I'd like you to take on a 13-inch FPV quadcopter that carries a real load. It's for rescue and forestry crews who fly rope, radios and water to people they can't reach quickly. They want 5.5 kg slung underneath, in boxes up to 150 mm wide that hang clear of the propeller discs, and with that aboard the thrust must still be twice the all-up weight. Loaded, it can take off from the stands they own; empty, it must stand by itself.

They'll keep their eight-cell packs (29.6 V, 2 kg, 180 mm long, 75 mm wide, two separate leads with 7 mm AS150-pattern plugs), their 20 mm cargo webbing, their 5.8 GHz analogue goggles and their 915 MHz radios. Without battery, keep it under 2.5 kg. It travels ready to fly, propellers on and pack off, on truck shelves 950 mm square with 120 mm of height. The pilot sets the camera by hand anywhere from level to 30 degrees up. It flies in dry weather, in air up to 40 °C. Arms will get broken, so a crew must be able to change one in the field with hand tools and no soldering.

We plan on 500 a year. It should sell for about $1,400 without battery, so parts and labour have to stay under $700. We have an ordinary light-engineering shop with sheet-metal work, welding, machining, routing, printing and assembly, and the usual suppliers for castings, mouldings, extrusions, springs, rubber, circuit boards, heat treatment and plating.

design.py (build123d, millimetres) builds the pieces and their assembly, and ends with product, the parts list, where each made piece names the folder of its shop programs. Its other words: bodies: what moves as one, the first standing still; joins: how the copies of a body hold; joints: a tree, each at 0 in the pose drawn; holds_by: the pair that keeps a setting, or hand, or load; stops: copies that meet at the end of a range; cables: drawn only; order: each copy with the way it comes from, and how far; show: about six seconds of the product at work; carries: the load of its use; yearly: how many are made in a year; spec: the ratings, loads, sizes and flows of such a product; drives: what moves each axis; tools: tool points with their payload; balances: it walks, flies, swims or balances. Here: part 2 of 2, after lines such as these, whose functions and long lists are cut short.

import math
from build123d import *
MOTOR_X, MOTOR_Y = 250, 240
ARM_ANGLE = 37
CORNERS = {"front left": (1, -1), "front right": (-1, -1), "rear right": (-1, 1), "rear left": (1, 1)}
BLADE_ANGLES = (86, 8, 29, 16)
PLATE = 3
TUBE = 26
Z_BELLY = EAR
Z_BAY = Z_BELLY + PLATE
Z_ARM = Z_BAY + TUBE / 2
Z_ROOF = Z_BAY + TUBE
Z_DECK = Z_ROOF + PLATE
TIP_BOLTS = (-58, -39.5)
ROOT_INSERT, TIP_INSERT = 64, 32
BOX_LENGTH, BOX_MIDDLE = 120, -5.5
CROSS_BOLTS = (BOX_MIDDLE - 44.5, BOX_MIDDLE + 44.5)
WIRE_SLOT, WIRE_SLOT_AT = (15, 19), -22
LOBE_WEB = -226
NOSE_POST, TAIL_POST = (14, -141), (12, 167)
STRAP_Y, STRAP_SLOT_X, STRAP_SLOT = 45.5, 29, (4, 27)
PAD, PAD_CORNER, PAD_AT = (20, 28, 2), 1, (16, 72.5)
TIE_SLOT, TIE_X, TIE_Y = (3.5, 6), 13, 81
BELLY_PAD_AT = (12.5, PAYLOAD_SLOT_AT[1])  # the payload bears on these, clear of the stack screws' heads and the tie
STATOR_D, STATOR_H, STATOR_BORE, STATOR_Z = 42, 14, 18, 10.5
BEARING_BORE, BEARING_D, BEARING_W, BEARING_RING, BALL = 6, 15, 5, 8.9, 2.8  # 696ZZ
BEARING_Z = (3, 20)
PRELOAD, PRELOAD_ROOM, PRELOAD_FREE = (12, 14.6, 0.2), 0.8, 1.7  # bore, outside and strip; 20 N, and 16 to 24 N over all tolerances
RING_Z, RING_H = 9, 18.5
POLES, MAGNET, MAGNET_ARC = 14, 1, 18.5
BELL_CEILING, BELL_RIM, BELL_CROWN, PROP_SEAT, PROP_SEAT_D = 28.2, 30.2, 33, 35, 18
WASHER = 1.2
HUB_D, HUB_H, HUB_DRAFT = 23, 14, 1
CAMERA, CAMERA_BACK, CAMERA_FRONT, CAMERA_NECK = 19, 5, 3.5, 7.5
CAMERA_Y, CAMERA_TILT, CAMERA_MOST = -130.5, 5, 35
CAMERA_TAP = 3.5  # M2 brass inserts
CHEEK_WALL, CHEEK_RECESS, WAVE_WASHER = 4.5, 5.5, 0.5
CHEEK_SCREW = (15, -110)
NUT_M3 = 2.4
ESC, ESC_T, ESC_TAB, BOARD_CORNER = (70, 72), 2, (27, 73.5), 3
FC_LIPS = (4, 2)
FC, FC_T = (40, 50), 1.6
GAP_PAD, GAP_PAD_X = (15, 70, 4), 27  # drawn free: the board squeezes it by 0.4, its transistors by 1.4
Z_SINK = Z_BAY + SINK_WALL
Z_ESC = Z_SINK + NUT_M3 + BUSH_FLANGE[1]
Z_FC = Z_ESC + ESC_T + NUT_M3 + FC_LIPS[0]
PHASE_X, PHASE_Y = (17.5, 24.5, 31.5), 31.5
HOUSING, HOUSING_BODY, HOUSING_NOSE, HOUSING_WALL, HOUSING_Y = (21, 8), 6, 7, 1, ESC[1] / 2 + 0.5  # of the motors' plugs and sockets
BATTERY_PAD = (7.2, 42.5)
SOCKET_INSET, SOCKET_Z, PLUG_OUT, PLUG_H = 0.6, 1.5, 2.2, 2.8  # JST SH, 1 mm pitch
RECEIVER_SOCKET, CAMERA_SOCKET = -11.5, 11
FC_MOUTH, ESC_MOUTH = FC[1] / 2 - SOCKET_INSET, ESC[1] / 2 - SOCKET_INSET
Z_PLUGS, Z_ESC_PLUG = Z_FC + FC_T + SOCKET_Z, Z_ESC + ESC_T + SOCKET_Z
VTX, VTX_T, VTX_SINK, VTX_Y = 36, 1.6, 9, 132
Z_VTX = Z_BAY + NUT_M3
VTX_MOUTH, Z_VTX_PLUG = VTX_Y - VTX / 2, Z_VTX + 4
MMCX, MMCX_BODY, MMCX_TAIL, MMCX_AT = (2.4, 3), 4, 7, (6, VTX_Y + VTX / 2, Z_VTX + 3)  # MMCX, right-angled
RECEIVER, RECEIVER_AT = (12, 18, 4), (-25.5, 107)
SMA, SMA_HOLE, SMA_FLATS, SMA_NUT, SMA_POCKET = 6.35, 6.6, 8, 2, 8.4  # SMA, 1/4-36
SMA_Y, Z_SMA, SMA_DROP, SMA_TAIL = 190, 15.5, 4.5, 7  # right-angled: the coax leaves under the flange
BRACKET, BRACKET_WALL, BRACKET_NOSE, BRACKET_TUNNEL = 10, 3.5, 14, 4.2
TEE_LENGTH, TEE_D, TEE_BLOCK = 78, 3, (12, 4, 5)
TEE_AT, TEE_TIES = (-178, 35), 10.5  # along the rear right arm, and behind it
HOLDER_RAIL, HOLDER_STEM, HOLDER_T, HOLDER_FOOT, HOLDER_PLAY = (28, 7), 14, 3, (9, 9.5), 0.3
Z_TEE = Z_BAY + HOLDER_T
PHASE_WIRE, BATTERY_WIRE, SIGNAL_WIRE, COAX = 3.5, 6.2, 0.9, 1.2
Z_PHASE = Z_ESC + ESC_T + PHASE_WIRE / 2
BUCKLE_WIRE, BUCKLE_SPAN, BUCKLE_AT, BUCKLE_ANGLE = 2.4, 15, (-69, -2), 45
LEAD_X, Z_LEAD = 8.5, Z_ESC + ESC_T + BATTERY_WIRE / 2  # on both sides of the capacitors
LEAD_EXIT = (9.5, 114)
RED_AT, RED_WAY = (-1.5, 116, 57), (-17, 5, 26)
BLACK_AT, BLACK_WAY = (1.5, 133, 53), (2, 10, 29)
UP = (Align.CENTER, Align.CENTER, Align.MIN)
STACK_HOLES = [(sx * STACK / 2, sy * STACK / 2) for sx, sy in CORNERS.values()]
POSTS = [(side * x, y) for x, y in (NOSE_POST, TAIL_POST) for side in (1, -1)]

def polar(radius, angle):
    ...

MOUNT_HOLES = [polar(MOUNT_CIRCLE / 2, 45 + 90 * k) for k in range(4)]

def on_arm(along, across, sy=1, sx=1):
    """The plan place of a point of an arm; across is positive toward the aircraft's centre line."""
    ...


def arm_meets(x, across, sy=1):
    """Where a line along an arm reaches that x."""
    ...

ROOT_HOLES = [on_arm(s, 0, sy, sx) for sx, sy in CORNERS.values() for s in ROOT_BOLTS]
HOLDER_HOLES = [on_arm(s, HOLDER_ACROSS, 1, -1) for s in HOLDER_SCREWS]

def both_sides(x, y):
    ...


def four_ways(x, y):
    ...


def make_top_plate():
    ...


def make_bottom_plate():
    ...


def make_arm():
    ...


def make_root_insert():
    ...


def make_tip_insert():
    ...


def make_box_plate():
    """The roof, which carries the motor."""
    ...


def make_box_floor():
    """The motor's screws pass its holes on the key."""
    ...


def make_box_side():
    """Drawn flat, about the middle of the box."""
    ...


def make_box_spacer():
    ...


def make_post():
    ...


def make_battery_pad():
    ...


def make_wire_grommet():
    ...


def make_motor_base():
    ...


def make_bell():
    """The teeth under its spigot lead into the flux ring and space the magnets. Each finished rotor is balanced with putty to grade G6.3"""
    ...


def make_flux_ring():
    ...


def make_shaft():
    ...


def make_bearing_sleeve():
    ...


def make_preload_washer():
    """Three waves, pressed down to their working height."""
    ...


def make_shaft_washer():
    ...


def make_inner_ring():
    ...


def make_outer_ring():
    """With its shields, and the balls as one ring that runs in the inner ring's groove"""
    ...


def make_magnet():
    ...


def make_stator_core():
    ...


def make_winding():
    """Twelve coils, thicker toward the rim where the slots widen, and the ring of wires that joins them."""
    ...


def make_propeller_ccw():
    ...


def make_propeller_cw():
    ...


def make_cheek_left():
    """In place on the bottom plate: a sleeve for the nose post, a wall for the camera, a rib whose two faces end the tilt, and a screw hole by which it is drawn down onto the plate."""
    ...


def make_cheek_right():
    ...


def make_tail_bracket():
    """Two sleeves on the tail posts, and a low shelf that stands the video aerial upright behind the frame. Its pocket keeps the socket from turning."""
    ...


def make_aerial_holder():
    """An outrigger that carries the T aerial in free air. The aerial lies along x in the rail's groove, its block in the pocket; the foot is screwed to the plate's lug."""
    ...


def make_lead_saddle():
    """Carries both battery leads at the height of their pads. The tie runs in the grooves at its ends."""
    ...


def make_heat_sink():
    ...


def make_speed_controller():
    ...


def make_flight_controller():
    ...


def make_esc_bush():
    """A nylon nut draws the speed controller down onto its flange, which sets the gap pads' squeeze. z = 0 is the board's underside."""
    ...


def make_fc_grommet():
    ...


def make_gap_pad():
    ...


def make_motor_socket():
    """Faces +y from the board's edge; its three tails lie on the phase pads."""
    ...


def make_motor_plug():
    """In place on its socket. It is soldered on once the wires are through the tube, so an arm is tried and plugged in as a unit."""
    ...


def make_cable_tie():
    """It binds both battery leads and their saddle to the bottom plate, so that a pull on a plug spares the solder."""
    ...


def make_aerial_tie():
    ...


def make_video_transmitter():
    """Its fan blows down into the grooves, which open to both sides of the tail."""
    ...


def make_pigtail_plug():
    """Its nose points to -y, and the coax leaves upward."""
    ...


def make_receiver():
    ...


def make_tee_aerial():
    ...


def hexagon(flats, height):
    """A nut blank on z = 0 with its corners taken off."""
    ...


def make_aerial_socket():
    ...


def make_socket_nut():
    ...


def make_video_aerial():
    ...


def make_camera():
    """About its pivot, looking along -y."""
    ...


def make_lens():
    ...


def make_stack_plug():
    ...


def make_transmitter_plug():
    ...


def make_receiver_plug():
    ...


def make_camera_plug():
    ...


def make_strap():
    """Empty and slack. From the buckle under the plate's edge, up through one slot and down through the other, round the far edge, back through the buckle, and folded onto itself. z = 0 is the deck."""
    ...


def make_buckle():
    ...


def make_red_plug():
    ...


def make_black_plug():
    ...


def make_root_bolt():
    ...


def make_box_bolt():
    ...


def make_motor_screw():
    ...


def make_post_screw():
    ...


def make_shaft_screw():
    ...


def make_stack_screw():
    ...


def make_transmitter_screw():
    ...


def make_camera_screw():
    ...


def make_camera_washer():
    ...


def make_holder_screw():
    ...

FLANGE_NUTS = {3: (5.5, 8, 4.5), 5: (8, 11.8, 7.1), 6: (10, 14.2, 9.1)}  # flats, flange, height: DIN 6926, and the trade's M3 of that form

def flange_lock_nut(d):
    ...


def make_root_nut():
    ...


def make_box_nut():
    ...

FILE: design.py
def make_propeller_nut():
    return flange_lock_nut(6)


def make_plain_nut():
    with BuildPart() as nut:
        add(hexagon(5.5, NUT_M3))
        Hole(3 / 2)
    return nut.part


def make_esc_nut():
    return make_plain_nut()


def make_lock_nut():
    with BuildPart() as nut:
        add(hexagon(5.5, NUT_M3))
        with Locations((0, 0, NUT_M3)):
            Cone(2.6, 2.2, 1.6, align=UP)
        Hole(3 / 2)
    return nut.part


# ======== Places

ARM_TURNS = [math.degrees(math.atan2(sy * polar(1, ARM_ANGLE)[1], sx * polar(1, ARM_ANGLE)[0])) for sx, sy in CORNERS.values()]
ARMS = [Location((sx * MOTOR_X, sy * MOTOR_Y, 0), (0, 0, turn)) for (sx, sy), turn in zip(CORNERS.values(), ARM_TURNS)]
HANDS = [sx * sy for sx, sy in CORNERS.values()]  # 1: turns clockwise, and the cross bolts' heads are on the arm's +y side
MOTORS = [arm * Pos(0, 0, Z_DECK) for arm in ARMS]
ROTORS = [Location((sx * MOTOR_X, sy * MOTOR_Y, Z_DECK), (0, 0, turn)) for (sx, sy), turn in zip(CORNERS.values(), BLADE_ANGLES)]
PIVOT = Location((0, CAMERA_Y, Z_ARM), (-CAMERA_TILT, 0, 0))
CAMERA_SEATS = [PIVOT * Pos(side * (CAMERA / 2 + CHEEK_WALL), 0, 0) * Rot(0, 90 * side, 0) for side in (1, -1)]
SOCKET = Location((0, SMA_Y, Z_SMA))
TEE = Location((*on_arm(*TEE_AT, 1, -1), Z_BAY), (0, 0, ARM_TURNS[2]))
MOTOR_SOCKETS = [Location((sx * PHASE_X[1], sy * HOUSING_Y, Z_PHASE), (0, 0, 90 - 90 * sy)) for sx, sy in CORNERS.values()]
FLIP = Rot(180, 0, 0)
VTX_HOLES = [(x, VTX_Y + y) for x, y in STACK_HOLES]

if __name__ == "__main__":
    arm, root_insert, tip_insert, box_plate, box_side, box_spacer = make_arm(), make_root_insert(), make_tip_insert(), make_box_plate(), make_box_side(), make_box_spacer()
    base, bell, flux_ring, shaft, magnet, core, winding = make_motor_base(), make_bell(), make_flux_ring(), make_shaft(), make_magnet(), make_stator_core(), make_winding()
    inner_ring, outer_ring, bearing_sleeve, shaft_washer = make_inner_ring(), make_outer_ring(), make_bearing_sleeve(), make_shaft_washer()
    preload_washer, box_floor, gap_pad, motor_socket, motor_plug = make_preload_washer(), make_box_floor(), make_gap_pad(), make_motor_socket(), make_motor_plug()
    propeller_ccw, propeller_cw, wire_grommet = make_propeller_ccw(), make_propeller_cw(), make_wire_grommet()
    post, pad, strap, buckle, aerial_tie, esc_bush, fc_grommet = make_post(), make_battery_pad(), make_strap(), make_buckle(), make_aerial_tie(), make_esc_bush(), make_fc_grommet()
    root_bolt, box_bolt, motor_screw, post_screw, shaft_screw = make_root_bolt(), make_box_bolt(), make_motor_screw(), make_post_screw(), make_shaft_screw()
    stack_screw, transmitter_screw, camera_screw, holder_screw = make_stack_screw(), make_transmitter_screw(), make_camera_screw(), make_holder_screw()
    root_nut, box_nut, propeller_nut, plain_nut, esc_nut, lock_nut = make_root_nut(), make_box_nut(), make_propeller_nut(), make_plain_nut(), make_esc_nut(), make_lock_nut()
    stack_plug, transmitter_plug, camera_plug, camera_washer = make_stack_plug(), make_transmitter_plug(), make_camera_plug(), make_camera_washer()
    box_face, about = TUBE / 2 + PLATE, Rot(0, 0, 180)
    assembly = Compound(children=[
        Location((0, 0, Z_BELLY)) * make_bottom_plate(),  # Bottom plate-1
        Location((0, 0, Z_ROOF)) * make_top_plate(),  # Top plate-1
        *[Pos(x, y, Z_BAY) * post for x, y in POSTS],  # Post
        *[Pos(x, y, Z_BELLY) * FLIP * post_screw for x, y in POSTS],  # Post screw
        *[Pos(x, y, Z_DECK) * post_screw for x, y in POSTS],  # Post screw
        *[at * Pos(0, 0, Z_ARM) * arm for at in ARMS],  # Arm
        *[at * Pos(0, 0, Z_ARM) * root_insert for at in ARMS],  # Root insert
        *[at * Pos(0, 0, Z_ARM) * tip_insert for at in ARMS],  # Tip insert
        *[Pos(x, y, Z_BELLY) * FLIP * root_bolt for x, y in ROOT_HOLES],  # Root bolt
        *[Pos(x, y, Z_DECK) * root_nut for x, y in ROOT_HOLES],  # Root nut
        *[at * Pos(0, 0, Z_ROOF) * box_plate for at in ARMS],  # Box plate
        *[at * Pos(0, 0, Z_BELLY) * box_floor for at in ARMS],  # Box floor
        *[at * Pos(BOX_MIDDLE, side * hand * TUBE / 2, Z_ARM) * Rot(-90 * side * hand, 0, 0) * box_side for at, hand in zip(ARMS, HANDS) for side in (1, -1)],  # Box side
        *[at * Pos(CROSS_BOLTS[1], TUBE / 2, Z_ARM) * Rot(90, 0, 0) * box_spacer for at in ARMS],  # Box spacer
        *[at * Pos(x, 0, Z_BELLY) * FLIP * box_bolt for at in ARMS for x in TIP_BOLTS],  # Box bolt
        *[at * Pos(x, hand * box_face, Z_ARM) * Rot(-90 * hand, 0, 0) * box_bolt for at, hand in zip(ARMS, HANDS) for x in CROSS_BOLTS],  # Box bolt
        *[at * Pos(x, 0, Z_DECK) * box_nut for at in ARMS for x in TIP_BOLTS],  # Box nut
        *[at * Pos(x, -hand * box_face, Z_ARM) * Rot(90 * hand, 0, 0) * box_nut for at, hand in zip(ARMS, HANDS) for x in CROSS_BOLTS],  # Box nut
        *[at * Pos(WIRE_SLOT_AT, 0, Z_ROOF) * wire_grommet for at in ARMS],  # Wire grommet
        *[at * base for at in MOTORS],  # Motor base
        *[at * Pos(x, y, -PLATE) * FLIP * motor_screw for at in MOTORS for x, y in MOUNT_HOLES],  # Motor screw
        *[at * Pos(0, 0, STATOR_Z) * core for at in MOTORS],  # Stator core
        *[at * Pos(0, 0, STATOR_Z) * winding for at in MOTORS],  # Stator winding
        *[at * Pos(0, 0, z) * outer_ring for at in MOTORS for z in BEARING_Z],  # Bearing outer ring
        *[at * Pos(0, 0, z) * inner_ring for at in ROTORS for z in BEARING_Z],  # Bearing inner ring
        *[at * Pos(0, 0, BEARING_Z[0] + BEARING_W) * bearing_sleeve for at in ROTORS],  # Bearing sleeve
        *[at * Pos(0, 0, BEARING_Z[1] - PRELOAD_ROOM) * preload_washer for at in MOTORS],  # Preload washer
        *[at * shaft for at in ROTORS],  # Shaft
        *[at * Pos(0, 0, BEARING_Z[0] - WASHER) * shaft_washer for at in ROTORS],  # Shaft washer
        *[at * Pos(0, 0, BEARING_Z[0] - WASHER) * FLIP * shaft_screw for at in ROTORS],  # Shaft screw
        *[at * bell for at in ROTORS],  # Bell
        *[at * Pos(0, 0, RING_Z) * flux_ring for at in ROTORS],  # Flux ring
        *[at * Pos(0, 0, STATOR_Z) * Rot(0, 0, k * 360 / POLES) * magnet for at in ROTORS for k in range(0, POLES, 2)],  # North magnet
        *[at * Pos(0, 0, STATOR_Z) * Rot(0, 0, k * 360 / POLES) * magnet for at in ROTORS for k in range(1, POLES, 2)],  # South magnet
        *[at * Pos(0, 0, PROP_SEAT) * propeller_ccw for at, hand in zip(ROTORS, HANDS) if hand < 0],  # Propeller CCW
        *[at * Pos(0, 0, PROP_SEAT) * propeller_cw for at, hand in zip(ROTORS, HANDS) if hand > 0],  # Propeller CW
        *[at * Pos(0, 0, PROP_SEAT + HUB_H) * propeller_nut for at in ROTORS],  # Propeller nut
        Location((0, 0, Z_BAY)) * make_cheek_left(),  # Cheek left-1
        Location((0, 0, Z_BAY)) * make_cheek_right(),  # Cheek right-1
        PIVOT * make_camera(),  # Camera-1
        PIVOT * Pos(0, -CAMERA_NECK, 0) * Rot(90, 0, 0) * make_lens(),  # Lens-1
        *[at * camera_washer for at in CAMERA_SEATS],  # Camera washer
        *[at * Pos(0, 0, WAVE_WASHER) * camera_screw for at in CAMERA_SEATS],  # Camera screw
        *[Pos(x, y, Z_BELLY) * FLIP * stack_screw for x, y in STACK_HOLES],  # Stack screw
        *[Pos(x, y, Z_BELLY) * FLIP * transmitter_screw for x, y in VTX_HOLES],  # Transmitter screw
        Location((0, 0, Z_BAY), (0, 0, 90)) * make_heat_sink(),  # Heat sink-1
        *[Pos(x, y, Z_SINK) * gap_pad for x, y in both_sides(GAP_PAD_X, 0)],  # Gap pad
        *[Pos(x, y, z) * plain_nut for holes, z in ((STACK_HOLES, Z_SINK), (VTX_HOLES, Z_BAY)) for x, y in holes],  # Plain nut
        Location((0, 0, Z_ESC)) * make_speed_controller(),  # Speed controller-1
        *[Pos(x, y, Z_ESC) * esc_bush for x, y in STACK_HOLES],  # ESC bush
        *[Pos(x, y, Z_ESC + ESC_T) * esc_nut for x, y in STACK_HOLES],  # ESC nut
        Location((0, 0, Z_FC)) * make_flight_controller(),  # Flight controller-1
        *[Pos(x, y, Z_FC) * fc_grommet for x, y in STACK_HOLES],  # FC grommet
        *[Pos(x, y, Z_FC + FC_T + FC_LIPS[1]) * lock_nut for x, y in STACK_HOLES],  # Lock nut
        *[Pos(x, y, Z_VTX + VTX_T) * lock_nut for x, y in VTX_HOLES],  # Lock nut
        *[at * motor_socket for at in MOTOR_SOCKETS],  # Motor socket
        *[at * motor_plug for at in MOTOR_SOCKETS],  # Motor plug
        Location((0, TIE_Y, Z_BAY)) * make_lead_saddle(),  # Lead saddle-1
        Location((0, TIE_Y, Z_BELLY)) * make_cable_tie(),  # Cable tie-1
        Location((0, VTX_Y, Z_VTX)) * make_video_transmitter(),  # Video transmitter-1
        *[at * stack_plug for at in (Pos(0, -ESC_MOUTH, Z_ESC_PLUG), Pos(0, -FC_MOUTH, Z_PLUGS))],  # Stack plug
        Location((RECEIVER_SOCKET, FC_MOUTH, Z_PLUGS), (0, 0, 180)) * make_receiver_plug(),  # Receiver plug-1
        *[at * transmitter_plug for at in (Pos(0, VTX_MOUTH, Z_VTX_PLUG), Pos(0, FC_MOUTH, Z_PLUGS) * about)],  # Transmitter plug
        *[at * camera_plug for at in (Pos(CAMERA_SOCKET, -FC_MOUTH, Z_PLUGS), PIVOT * Pos(0, CAMERA_BACK, 0) * about)],  # Camera plug
        Location((0, TAIL_POST[1], Z_BAY)) * make_tail_bracket(),  # Tail bracket-1
        SOCKET * make_aerial_socket(),  # Aerial socket-1
        SOCKET * Pos(0, 0, BRACKET_WALL) * make_socket_nut(),  # Socket nut-1
        SOCKET * Pos(0, 0, 6) * make_video_aerial(),  # Video aerial-1
        Location(MMCX_AT) * make_pigtail_plug(),  # Pigtail plug-1
        Location((*RECEIVER_AT, Z_BAY)) * make_receiver(),  # Receiver-1
        TEE * make_aerial_holder(),  # Aerial holder-1
        TEE * Pos(0, 0, HOLDER_T) * make_tee_aerial(),  # Tee aerial-1
        *[TEE * Pos(x, y, 0) * Rot(0, 0, 90) * aerial_tie for x, y in both_sides(TEE_TIES, 0)],  # Aerial tie
        *[Pos(x, y, Z_BELLY) * FLIP * holder_screw for x, y in HOLDER_HOLES + both_sides(*CHEEK_SCREW)],  # Holder screw
        *[Pos(x, y, z) * pad for at, z in ((PAD_AT, Z_DECK), (BELLY_PAD_AT, Z_BELLY - PAD[2])) for x, y in four_ways(*at)],  # Battery pad
        *[Pos(0, y, Z_DECK) * strap for y in (-STRAP_Y, STRAP_Y)],  # Strap
        *[Pos(BUCKLE_AT[0], y, Z_DECK + BUCKLE_AT[1]) * Rot(0, -BUCKLE_ANGLE, 0) * buckle for y in (-STRAP_Y, STRAP_Y)],  # Buckle
        Plane(RED_AT, z_dir=RED_WAY).location * make_red_plug(),  # Red plug-1
        Plane(BLACK_AT, z_dir=BLACK_WAY).location * make_black_plug(),  # Black plug-1
    ])


# ======== Product


def every(name, count, start=0):
    return [f"{name}-{start + k + 1}" for k in range(count)]


def of_arm(name, k, each=1, start=0):
    """The copies of a piece that belong to arm k."""
    return every(name, each, start + k * each)


def propeller_of(k):
    return f"Propeller {'CW' if HANDS[k] > 0 else 'CCW'}-{k // 2 + 1}"


def magnets_of(k):
    return of_arm("North magnet", k, POLES // 2) + of_arm("South magnet", k, POLES // 2)


def rotor_copies(k):
    single = ("Shaft", "Bell", "Flux ring", "Bearing sleeve", "Shaft washer", "Shaft screw", "Propeller nut")
    return [*[f"{name}-{k + 1}" for name in single], *of_arm("Bearing inner ring", k, 2), *magnets_of(k), propeller_of(k)]


def arm_joins(k):
    n = k + 1
    return [[f"Root insert-{n}", f"Arm-{n}", "glue"], [f"Tip insert-{n}", f"Arm-{n}", "glue"], [f"Stator core-{n}", f"Motor base-{n}", "glue"],
            *[[side, f"{plate}-{n}", "glue"] for side in of_arm("Box side", k, 2) for plate in ("Box plate", "Box floor")],  # epoxy, cured under the cross bolts
            [f"Shaft-{n}", f"Bell-{n}", "press"], [f"Flux ring-{n}", f"Bell-{n}", "press"],
            [of_arm("Bearing outer ring", k, 2)[0], f"Motor base-{n}", "press"],  # with retaining compound as well
            *[[copy, f"Flux ring-{n}", "glue"] for copy in magnets_of(k)], [f"Motor socket-{n}", "Speed controller-1", "solder"]]


def put(copies, way=None, travel=0, **more):
    return {"put": copies if isinstance(copies, list) else [copies], **({"from": list(way), "travel": travel} if way else {}), **more}


ABOVE, BELOW = (0, 0, 1), (0, 0, -1)


def arm_steps(k):
    """One arm, built aside with its motor."""
    n = k + 1
    out, inward = (*polar(1, ARM_TURNS[k]), 0), (*polar(-1, ARM_TURNS[k]), 0)
    head_side, nut_side = (*polar(HANDS[k], ARM_TURNS[k] + 90), 0), (*polar(-HANDS[k], ARM_TURNS[k] + 90), 0)
    (low_outer, high_outer), (low_inner, high_inner) = of_arm("Bearing outer ring", k, 2), of_arm("Bearing inner ring", k, 2)
    head_plate, nut_plate = of_arm("Box side", k, 2)
    rotor = [put(f"Bell-{n}"), put(f"Shaft-{n}", BELOW, 40), put(f"Flux ring-{n}", BELOW, 30), put(magnets_of(k), BELOW, 25),
             put([high_outer, high_inner], BELOW, 25), put(f"Bearing sleeve-{n}", BELOW, 20)]  # the shaft centres the sleeve, and grease keeps it on
    motor = [put(f"Motor base-{n}"), put([low_outer, low_inner], BELOW, 12), put(f"Preload washer-{n}", ABOVE, 10),
             put([f"Stator core-{n}", f"Stator winding-{n}"], ABOVE, 25), {"group": f"rotor {n}", "steps": rotor}, put(f"@rotor {n}", ABOVE, 35),
             put(f"Shaft washer-{n}", BELOW, 8), put(f"Shaft screw-{n}", BELOW, 15)]
    return [put(f"Arm-{n}"), put(f"Root insert-{n}", inward, ROOT_INSERT + 5), put(f"Tip insert-{n}", out, TIP_INSERT + 5),
            put(f"Box plate-{n}", ABOVE, 20), put(f"Wire grommet-{n}", ABOVE, 10), put(f"Box floor-{n}", BELOW, 20),
            put(of_arm("Box bolt", k, 2), BELOW, 45), put(of_arm("Box nut", k, 2), ABOVE, 15),
            put(head_plate, head_side, 20), put(f"Box spacer-{n}", nut_side, 35), put(of_arm("Box bolt", k, 2, 8), head_side, 45),
            put(nut_plate, nut_side, 20), put(of_arm("Box nut", k, 2, 8), nut_side, 15),
            {"group": f"motor {n}", "steps": motor}, put(f"@motor {n}", ABOVE, 20), put(of_arm("Motor screw", k, 4), BELOW, 45)]


def cable(d, finish, corners, moving=None, radius=None):
    """A cable along straight runs through its corners, with bends of 3.3 diameters' radius. Up to the end of its first bend it may go with a moving body."""
    corners, radius = [Vector(c) for c in corners], radius or 3.3 * d
    ways = [(b - a).normalized() for a, b in zip(corners, corners[1:])]
    stops = [(corners[0], ways[0])]
    for corner, before, after in zip(corners[1:], ways, ways[1:]):
        half = math.radians(before.get_angle(after)) / 2
        reach, middle = radius * math.tan(half), corner + (after - before).normalized() * radius * (1 / math.cos(half) - 1)
        stops += [(corner - before * reach, before), *[(middle, (before + after).normalized())] * (half > 0.4), (corner + after * reach, after)]
    stops.append((corners[-1], ways[-1]))
    return {"d": d, "finish": finish, "through": [[moving if moving and k < 3 else "frame", [round(v, 2) for v in at], [round(v, 3) for v in way]] for k, (at, way) in enumerate(stops)]}


def phase_wires(sx, sy):
    """From the winding through the grommet, along the tube beside the inserts' webs, to the motor's plug."""
    end = HOUSING_Y + 2 * HOUSING_BODY + HOUSING_NOSE
    for start, lane, z_tip, z_root, pin in zip((2.4, -1.5, -5), (9.6, 6.3, -7.8), (24.2, 26.8, 24.2), (Z_PHASE, Z_PHASE + 2.5, Z_PHASE), PHASE_X):
        along = [(-12.5, start, Z_DECK + STATOR_Z - 3), (-27.5, lane, z_tip), (-100, lane, z_tip), (-160, lane, z_root)]
        x, y = arm_meets(pin, lane)
        corners = [*[(*on_arm(s, t, sy, sx), z) for s, t, z in along], (sx * x, sy * y, z_root)]
        corners += [(sx * pin, sy * (end + 5), Z_PHASE)] * (z_root > Z_PHASE) + [(sx * pin, sy * end, Z_PHASE)]
        yield cable(PHASE_WIRE, "black rubber", corners)


def battery_lead(side, finish, at, way):
    """From its pad over the saddle, and up through the window to its plug."""
    corners = [(side * LEAD_X, BATTERY_PAD[1], Z_LEAD), (side * LEAD_X, LEAD_EXIT[1] - 4, Z_LEAD), (side * LEAD_EXIT[0], LEAD_EXIT[1], Z_DECK)]
    lead = cable(BATTERY_WIRE, finish, corners, radius=3.1 * BATTERY_WIRE)
    lead["through"].append(["frame", list(at), list(Vector(way).normalized())])
    return lead


def signal_lead(colours, corners, moving=None):
    """Wires side by side at the plugs' pitch of 1 mm."""
    return [cable(SIGNAL_WIRE, f"{colour} plastic", [(x + k - (len(colours) - 1) / 2, y, z) for x, y, z in corners], moving) for k, colour in enumerate(colours)]


PLUG_Y = FC_MOUTH + PLUG_OUT
CAMERA_PLUG = [tuple((PIVOT * Pos(0, CAMERA_BACK + PLUG_OUT + y, 0)).position) for y in (0, 3)]
Z_RECEIVER, RECEIVER_FRONT = Z_BAY + RECEIVER[2] / 2, RECEIVER_AT[1] - RECEIVER[1] / 2


def video_pigtail():
    """From the transmitter's plug in a slack loop, and through the bracket's tunnel to the socket. The bracket lifts off its posts with the plug in."""
    x, y, z = MMCX_AT[0], MMCX_AT[1] + MMCX_BODY / 2, MMCX_AT[2] + MMCX_TAIL
    top, low = Z_ROOF - 4, Z_SMA - SMA_DROP
    return cable(COAX, "black plastic", [(x, y, z), (x, y, top), (0, y + 6, top), (0, y + 6, low), (0, SMA_Y - SMA_TAIL, low)])


def tee_lead():
    """From the receiver along the back of the arm, over the holder's foot, and square to the aerial."""
    side, y, z, (along, across) = RECEIVER_AT[0] - RECEIVER[0] / 2, RECEIVER_AT[1] + 6, Z_TEE + 1, TEE_AT
    over, beside = Z_BAY + HOLDER_FOOT[1] + 1, TUBE / 2 + 2
    way = [(LOBE_WEB, beside, over), (along - 12, beside, over), (along, beside, z), (along, across - TEE_BLOCK[1] / 2, z)]
    return cable(COAX, "black plastic", [(side, y, Z_RECEIVER), (side - 8, y, Z_RECEIVER), *[(*on_arm(s, t, 1, -1), height) for s, t, height in way]])


def thread(d, pitch, start, end, male=False):
    return {"male": male, "d": d, "pitch": pitch, "from": list(start), "to": list(end)}


def made(folder, material, finish, **more):
    return {"folder": folder, "material": material, "finish": finish, **more}


def bought(name, material, finish, grams, **more):
    return {"bought": name, "material": material, "finish": finish, "grams": grams, **more}


def screw(name):
    return {"bought": name, "finish": "blackened steel"}


def flange_nut(d, pitch, grams):
    return bought(f"flange lock nut M{d} with nylon insert, DIN 6926 form", "steel, class 8", "blackened steel", grams, threads=[thread(d, pitch, (0, 0, 0), (0, 0, FLANGE_NUTS[d][2]))])


CARBON, CARBON_LOOK, GREY = "phenolic laminate", "#232325 plastic", "#a9adb8 plastic"
STATOR = "wound stator 4214 of a brushless outrunner motor, 12 slots, 400 KV, 34 V, 60 A"
CAMERA_UNIT = "FPV micro camera 19 x 19, 1200 TVL, 5 V 0.6 W"
STRAP_UNIT = "hook-and-loop battery strap 22 x 420 with steel buckle"
SMA_PITCH = 25.4 / 36
THRUST = 60  # newtons a rotor at 9,700 rpm; a loaded hover takes 24 N, 6,200 rpm and 0.58 N m
EMPTY, BATTERY, PAYLOAD = 2.4, 2, 5.5
PULL = 4 * THRUST / (EMPTY + BATTERY + PAYLOAD)  # newtons a kilogram, loaded at full throttle

product = {
    "name": "13-inch FPV quadcopter",
    "yearly": 500,
    "pieces": {
        "Bottom plate": made("bottom_plate", CARBON, CARBON_LOOK),
        "Top plate": made("top_plate", "FR4", CARBON_LOOK),  # phenolic laminate would be too weak here and in the box's roof
        "Arm": made("arm", CARBON, CARBON_LOOK),
        "Box plate": made("box_plate", "FR4", CARBON_LOOK),
        "Box floor": made("box_floor", CARBON, CARBON_LOOK),

        "Box side": made("box_side", CARBON, CARBON_LOOK),
        "Root insert": made("root_insert", "aluminium 6063-T6", "aluminium"),
        "Tip insert": made("tip_insert", "aluminium 6063-T6", "aluminium"),
        "Box spacer": made("box_spacer", "aluminium 6061-T6", "black anodised"),
        "Post": made("post", "aluminium 6061-T6", "black anodised"),
        "Motor base": made("motor_base", "aluminium 6061-T6", "dark grey anodised"),
        "Bell": made("bell", "aluminium 7075-T6", "black anodised"),
        "Flux ring": made("flux_ring", "structural steel S355", "#48484a paint"),
        "Shaft": made("shaft", "stainless steel 420", "stainless steel"),
        "Bearing sleeve": made("bearing_sleeve", "brass C360", "brass"),
        "Shaft washer": made("shaft_washer", "brass C360", "brass"),
        "Propeller CCW": made("propeller_ccw", "PA6-GF30", "#2e2f33 plastic"),
        "Propeller CW": made("propeller_cw", "PA6-GF30", "#2e2f33 plastic"),
        "Cheek left": made("cheek_left", "PETG", GREY),
        "Cheek right": made("cheek_right", "PETG", GREY),
        "Tail bracket": made("tail_bracket", "PETG", GREY),
        "Aerial holder": made("aerial_holder", "PETG", GREY),
        "Lead saddle": made("lead_saddle", "PA12", GREY),  # nylon, as the battery leads lie hot on it
        "Heat sink": made("heat_sink", "aluminium 6063-T6", "black anodised"),
        "Battery pad": made("battery_pad", "rubber EPDM", "#333335 rubber"),
        "Speed controller": made("speed_controller", "FR4", "blue"),
        "Flight controller": made("flight_controller", "FR4", "blue"),
        "Stator core": bought(STATOR, "electrical steel", "#3f8f55 paint", 60),
        "Stator winding": bought(STATOR, "copper", "copper", 48),
        **{f"{pole} magnet": bought(f"arc magnet N52SH 14 x 7 x 1, {pole.lower()} pole on the hollow face, nickel plated", "neodymium", "nickel", 0.75) for pole in ("North", "South")},
        "Bearing outer ring": {"bought": "BEARING 696"},
        "Bearing inner ring": {"bought": "BEARING 696"},
        "Preload washer": bought(f"wave spring washer 14.6 x 12 x 0.2 for a 15 mm bearing, free height {PRELOAD_FREE}, 20 N at {PRELOAD_ROOM}", "spring steel", "bright steel", 0.1, flexible=True),
        "Wire grommet": bought("oval rubber grommet for a 15 x 19 hole in 3 mm plate", "rubber", "#3c414c rubber", 0.5),
        "ESC bush": bought("insulating shoulder bush M3, flange 6 x 1.2, shank 3.6 x 1.5, nylon", "PA6", "white plastic", 0.04),
        "ESC nut": bought("nylon hexagon nut M3, DIN 934 form", "PA6", "black plastic", 0.05, threads=[thread(3, 0.5, (0, 0, 0), (0, 0, NUT_M3))]),
        "FC grommet": bought("silicone damping grommet M3 for a 1.6 mm board", "silicone", "blue rubber", 0.2),
        "Gap pad": bought("soft thermal gap pad 15 x 70 x 4, 6 W/mK, insulating", "silicone", "#8f9aa6 rubber", 13),
        "Motor socket": bought("keyed three-pole motor socket, 3.5 mm bullets, solder tails, 60 A", "PA6", "#e0b020 plastic", 4),
        "Motor plug": bought("keyed three-pole motor plug, 3.5 mm bullets, 60 A", "PA6", "#e0b020 plastic", 4),
        "Aerial tie": bought("cable tie 2.5 x 100, nylon, 80 N", "PA6", "black plastic", 0.3, flexible=True),
        "Cable tie": bought("cable tie 3.6 x 140, nylon, 180 N", "PA6", "black plastic", 0.6, flexible=True),
        "Camera": bought(CAMERA_UNIT, "ABS", "#55575a plastic", 4, threads=[thread(2, 0.4, (side * CAMERA / 2, 0, 0), (side * (CAMERA / 2 - CAMERA_TAP), 0, 0)) for side in (1, -1)]),
        "Lens": bought(CAMERA_UNIT, "glass", "#1b1b1d plastic", 2),
        "Video transmitter": bought("video transmitter module 5.8 GHz with heat sink and 25 mm fan, 3 W out, 12 V 1.1 A, MMCX, holes 30.5", "aluminium", "aluminium", 28),
        "Pigtail plug": bought("MMCX right-angle plug, crimped on 60 mm of coax", "brass", "gold", 0.6),
        "Aerial socket": bought("SMA right-angle bulkhead socket for 1.2 mm coax", "brass", "gold", 4, threads=[thread(SMA, SMA_PITCH, (0, 0, 0), (0, 0, 11), True)]),
        "Socket nut": bought("SMA panel nut 1/4-36", "brass", "gold", 0.4, threads=[thread(SMA, SMA_PITCH, (0, 0, 0), (0, 0, SMA_NUT))]),
        "Video aerial": bought("stubby aerial 5.8 GHz, SMA", "ABS", "black plastic", 4, threads=[thread(SMA, SMA_PITCH, (0, 0, 0), (0, 0, 5))]),
        "Receiver": bought("radio receiver module 915 MHz, 5 V 0.1 A, sleeved, on foam tape", "FR4", "black plastic", 1.5),
        "Tee aerial": bought("T aerial 915 MHz, 78 long", "PVC", "black plastic", 2),
        "Strap": bought(STRAP_UNIT, "fabric", "#242426 fabric", 11),
        "Buckle": bought(STRAP_UNIT, "stainless steel 304", "chrome", 3),
        **{name: bought(f"JST SH crimp plug, {ways} ways, 1 A", "PA6", "white plastic", 0.1) for name, ways in (("Stack plug", 8), ("Transmitter plug", 6), ("Receiver plug", 4), ("Camera plug", 3))},
        "Red plug": bought("single-pole battery plug AS150, 7 mm bullet, anti-spark, 150 A, red", "PA6", "#e8283c plastic", 9),
        "Black plug": bought("single-pole battery plug AS150, 7 mm socket, 150 A, black", "PA6", "#2a2a2c plastic", 8),
        # Motor, shaft and post screws and the plain nuts are set in thread lock, which no join names
        "Root bolt": screw("ISO7380 M5x40"),
        "Box bolt": screw("ISO7380 M3x40"),
        "Motor screw": screw("ISO7380 M4x8"),
        "Post screw": screw("ISO7380 M3x8"),
        "Shaft screw": screw("ISO7380 M3x8"),
        "Stack screw": screw("ISO7380 M3x25"),
        "Transmitter screw": screw("ISO7380 M3x12"),
        "Camera screw": screw("ISO4762 M2x8"),
        "Camera washer": {"bought": "DIN137 M2"},
        "Holder screw": screw("TAPPING 2.9x9.5"),
        "Root nut": flange_nut(5, 0.8, 2.5),
        "Box nut": flange_nut(3, 0.5, 0.7),
        "Propeller nut": flange_nut(6, 1, 4.2),
        "Plain nut": {"bought": "ISO4032 M3"},
        "Lock nut": {"bought": "ISO10511 M3"},
    },
    "bodies": {"frame": ["Bottom plate-1"], **{f"{name} rotor": rotor_copies(k) for k, name in enumerate(CORNERS)}, "camera": ["Camera-1", "Lens-1", "Camera plug-2", *every("Camera screw", 2)]},
    "joins": [*[join for k in range(4) for join in arm_joins(k)],
              *[[copy, "Top plate-1", "glue"] for copy in every("Battery pad", 4)],  # self-adhesive
              *[[copy, "Bottom plate-1", "glue"] for copy in every("Battery pad", 4, 4)], *[[copy, "Heat sink-1", "glue"] for copy in every("Gap pad", 2)],  # self-adhesive
              *[[copy, "Top plate-1", "tie"] for copy in every("Strap", 2)],  # threaded through two slots and closed by hook and loop
              ["Receiver-1", "Bottom plate-1", "glue"],  # double-sided foam tape
              *[["Cable tie-1", copy, "tie"] for copy in ("Lead saddle-1", "Bottom plate-1")],
              *[[copy, "Aerial holder-1", "tie"] for copy in every("Aerial tie", 2)]],
    "joints": [*[{"name": f"{name} propeller", "type": "hinge", "on": "frame", "moves": f"{name} rotor", "at": [sx * MOTOR_X, sy * MOTOR_Y, Z_DECK + STATOR_Z], "axis": [0, 0, -sx * sy]}
                 for name, (sx, sy) in CORNERS.items()],
               # The tilt is set with both screws slack, and clamped between the cheeks; the washers keep the screws tight as the plastic settles
               {"name": "camera tilt", "type": "hinge", "on": "frame", "moves": "camera", "at": [0, CAMERA_Y, Z_ARM], "axis": [-1, 0, 0],
                "range": [-CAMERA_TILT, CAMERA_MOST - CAMERA_TILT], "holds_by": ["Camera-1", "Cheek left-1"]}],
    "stops": [{"joint": "camera tilt", "at": tilt - CAMERA_TILT, "between": ["Camera-1", "Cheek left-1"]} for tilt in (0, CAMERA_MOST)],
    # 400 rpm/V gives 0.024 N m/A: 31 A rated, 60 A peak, and 9,700 rpm under the propeller's load
    "drives": [{"joint": f"{name} propeller", "by": [f"Stator core-{k + 1}", magnets_of(k)[0]], "rated": 0.75, "peak": 1.45, "speed": 9700 * 6} for k, name in enumerate(CORNERS)],
    # The payload hangs in the user's straps, through four slots round this point; so loaded, the aircraft takes off from the user's stand
    "tools": [{"on": "Bottom plate-1", "at": [0, 0, Z_BELLY], "payload_kg": PAYLOAD}],
    "balances": True,
    # Battery rail: 8 lithium cells, 29.6 V (33.6 full), 61 A in a loaded hover. The most for long is 90 A, which is the motors' rated 31 A each and lifts 127 N;
    #   the flight controller reads the shunt and holds the throttle to it, but for ten-second bursts to 240 A. Leads and plugs bear 150 A for long, and the burst.
    #   The pack, with its cell protection, is the user's. There is no main fuse, as is usual on such aircraft: a shunt reports the current, and a suppressor diode clips spikes.
    #   Two 8 AWG leads feed the speed controller. Unplugging isolates everything; disarming by radio stops the motors.
    #   Six polymer capacitors on the board, 5 A each, take the bridges' ripple: 24 A in a loaded hover, 28 A at the rated current.
    # Motors: each has a bridge of six 60 V transistors on the speed controller, a keyed plug and three 14 AWG wires, 60 A peak. They have no brake or encoder: the bridge senses back-EMF.
    #   The board loses 15 W in a loaded hover and 23 W at the rated current. With gap pads and heat sink it sheds 0.5 W/K in a hover, so it runs 30 and 50 K over the air.
    # Gate rail 12 V 0.2 A and logic rail 3.3 V 0.1 A: made on the speed controller.
    # Eight-way lead: battery (0.7 A, behind a 1.5 A fuse), ground, current signal, telemetry and four motor commands, between speed and flight controller.
    # 12 V 1.2 A from the flight controller: video transmitter, by a six-way lead with two contacts to each pole, video and control; coax to the SMA socket. Its fan carries off 10 W.
    # 5 V 0.6 A from the flight controller: camera (three-way lead) and receiver (four-way lead; coax to the T aerial). 3.3 V 0.2 A: processor, gyro, barometer, log memory, overlay.
    #   Its converter and USB each feed the 5 V rail through a diode, so the battery rail stays dead when only USB is plugged in.
    "cables": [*[wire for corner in CORNERS.values() for wire in phase_wires(*corner)],
               battery_lead(1, "#e8283c rubber", RED_AT, RED_WAY), battery_lead(-1, "black rubber", BLACK_AT, BLACK_WAY),
               *signal_lead(("red", "black", "yellow", "orange", "brown", "white", "green", "blue"),
                            [(0, -ESC_MOUTH - PLUG_OUT, Z_ESC_PLUG), (0, -54, Z_ESC_PLUG), (0, -54, Z_PLUGS + 4), (0, -42, Z_PLUGS + 4), (0, -33, Z_PLUGS), (0, -PLUG_Y, Z_PLUGS)]),
               *signal_lead(("black",) * 3, [*CAMERA_PLUG, (0, -92, Z_ARM - 5), (CAMERA_SOCKET, -58, Z_PLUGS), (CAMERA_SOCKET, -PLUG_Y, Z_PLUGS)], "camera"),
               *signal_lead(("red", "black", "white", "green"),
                            [(RECEIVER_SOCKET, PLUG_Y, Z_PLUGS), (RECEIVER_SOCKET, 45, Z_PLUGS), (RECEIVER_AT[0], 80, Z_PLUGS), (RECEIVER_AT[0], RECEIVER_FRONT - 8, Z_PLUGS),
                             (RECEIVER_AT[0], RECEIVER_FRONT - 6, Z_RECEIVER), (RECEIVER_AT[0], RECEIVER_FRONT, Z_RECEIVER)]),
               *signal_lead(("red", "red", "black", "black", "yellow", "white"),
                            [(0, PLUG_Y, Z_PLUGS), (0, 34, Z_PLUGS), (0, 46, Z_ROOF - 4), (0, 82, Z_ROOF - 4), (0, 104, Z_VTX_PLUG), (0, VTX_MOUTH - PLUG_OUT, Z_VTX_PLUG)]),
               video_pigtail(), tee_lead()],
    "order": [put("Bottom plate-1"),
              put(every("Stack screw", 4) + every("Transmitter screw", 4), BELOW, 30), put("Heat sink-1", ABOVE, 30), put(every("Plain nut", 8), ABOVE, 30), put(every("Gap pad", 2), ABOVE, 20),
              put(every("Post", 4), ABOVE, 10), put(every("Post screw", 4), BELOW, 15),
              {"group": "speed controller", "steps": [put("Speed controller-1"), put(every("Motor socket", 4), ABOVE, 15)]},
              put("Lead saddle-1", ABOVE, 15), put(every("ESC bush", 4), ABOVE, 25), put("@speed controller", ABOVE, 30), put(every("ESC nut", 4), ABOVE, 20), put("Cable tie-1", in_place="tied"),
              {"group": "flight controller", "steps": [put("Flight controller-1"), put(every("FC grommet", 4), BELOW, 10)]}, put("@flight controller", ABOVE, 20),
              put("Video transmitter-1", ABOVE, 15), put(every("Lock nut", 8), ABOVE, 15), put("Receiver-1", ABOVE, 15),
              put("Aerial holder-1", ABOVE, 15), put(every("Holder screw", 2), BELOW, 15), put("Tee aerial-1", ABOVE, 15), put(every("Aerial tie", 2), in_place="tied"),
              {"group": "tail", "steps": [put("Tail bracket-1"), put("Aerial socket-1", BELOW, 25), put("Socket nut-1", ABOVE, 15), put("Video aerial-1", ABOVE, 15)]},
              put("Pigtail plug-1", (0, 1, 0), 6), put("@tail", ABOVE, 35),
              {"group": "nose", "steps": [put(["Camera-1", "Lens-1"]), put("Cheek left-1", (1, 0, 0), 15), put("Cheek right-1", (-1, 0, 0), 15),
                                          put("Camera washer-1", (1, 0, 0), 12), put("Camera washer-2", (-1, 0, 0), 12),
                                          put("Camera screw-1", (1, 0, 0), 20), put("Camera screw-2", (-1, 0, 0), 20)]},
              put("@nose", ABOVE, 35), put(every("Holder screw", 2, 2), BELOW, 15),
              put([*every("Stack plug", 2), "Transmitter plug-1", "Camera plug-1"], (0, -1, 0), 8), put(["Receiver plug-1", "Transmitter plug-2", "Camera plug-2"], (0, 1, 0), 8),
              *[step for k in range(4) for step in ({"group": f"arm {k + 1}", "steps": arm_steps(k)}, put(f"@arm {k + 1}", ABOVE, 40))],
              put(every("Motor plug", 2), (0, -1, 0), 10), put(every("Motor plug", 2, 2), (0, 1, 0), 10),
              put("Top plate-1", ABOVE, 30), put(every("Root bolt", 8), BELOW, 50), put(every("Root nut", 8), ABOVE, 20), put(every("Post screw", 4, 4), ABOVE, 15),
              # Each buckle comes sewn into its strap; the battery plugs are soldered to their leads, and the signal plugs sit in sockets that are parts of the boards
              put(every("Battery pad", 4), ABOVE, 10), put(every("Battery pad", 4, 4), BELOW, 10), put(every("Buckle", 2), (-1, 0, 0), 20), put(every("Strap", 2), in_place="threaded"),
              put("Red plug-1", RED_WAY, 20), put("Black plug-1", BLACK_WAY, 20),
              put([propeller_of(k) for k in range(4)], ABOVE, 35), put(every("Propeller nut", 4), ABOVE, 20)],
    "show": [{"move": {"camera tilt": 25}, "seconds": 1},
             {"move": {f"{name} propeller": 360 for name in CORNERS}, "seconds": 1},
             {"move": {f"{name} propeller": 3600 for name in CORNERS}, "seconds": 4, "steady": True}],
    # At full throttle: the battery with no payload aboard, and the payload
    "carries": [{"on": ["Top plate-1"], "newtons": round(4 * THRUST * BATTERY / (EMPTY + BATTERY))}, {"on": ["Bottom plate-1"], "newtons": round(PULL * PAYLOAD)}],
    "spec": {"grams": round(1000 * EMPTY), "volts": 29.6, "loads": [{"on": f"Propeller nut-{k + 1}", "newtons": THRUST, "way": [0, 0, 1]} for k in range(4)]},
}
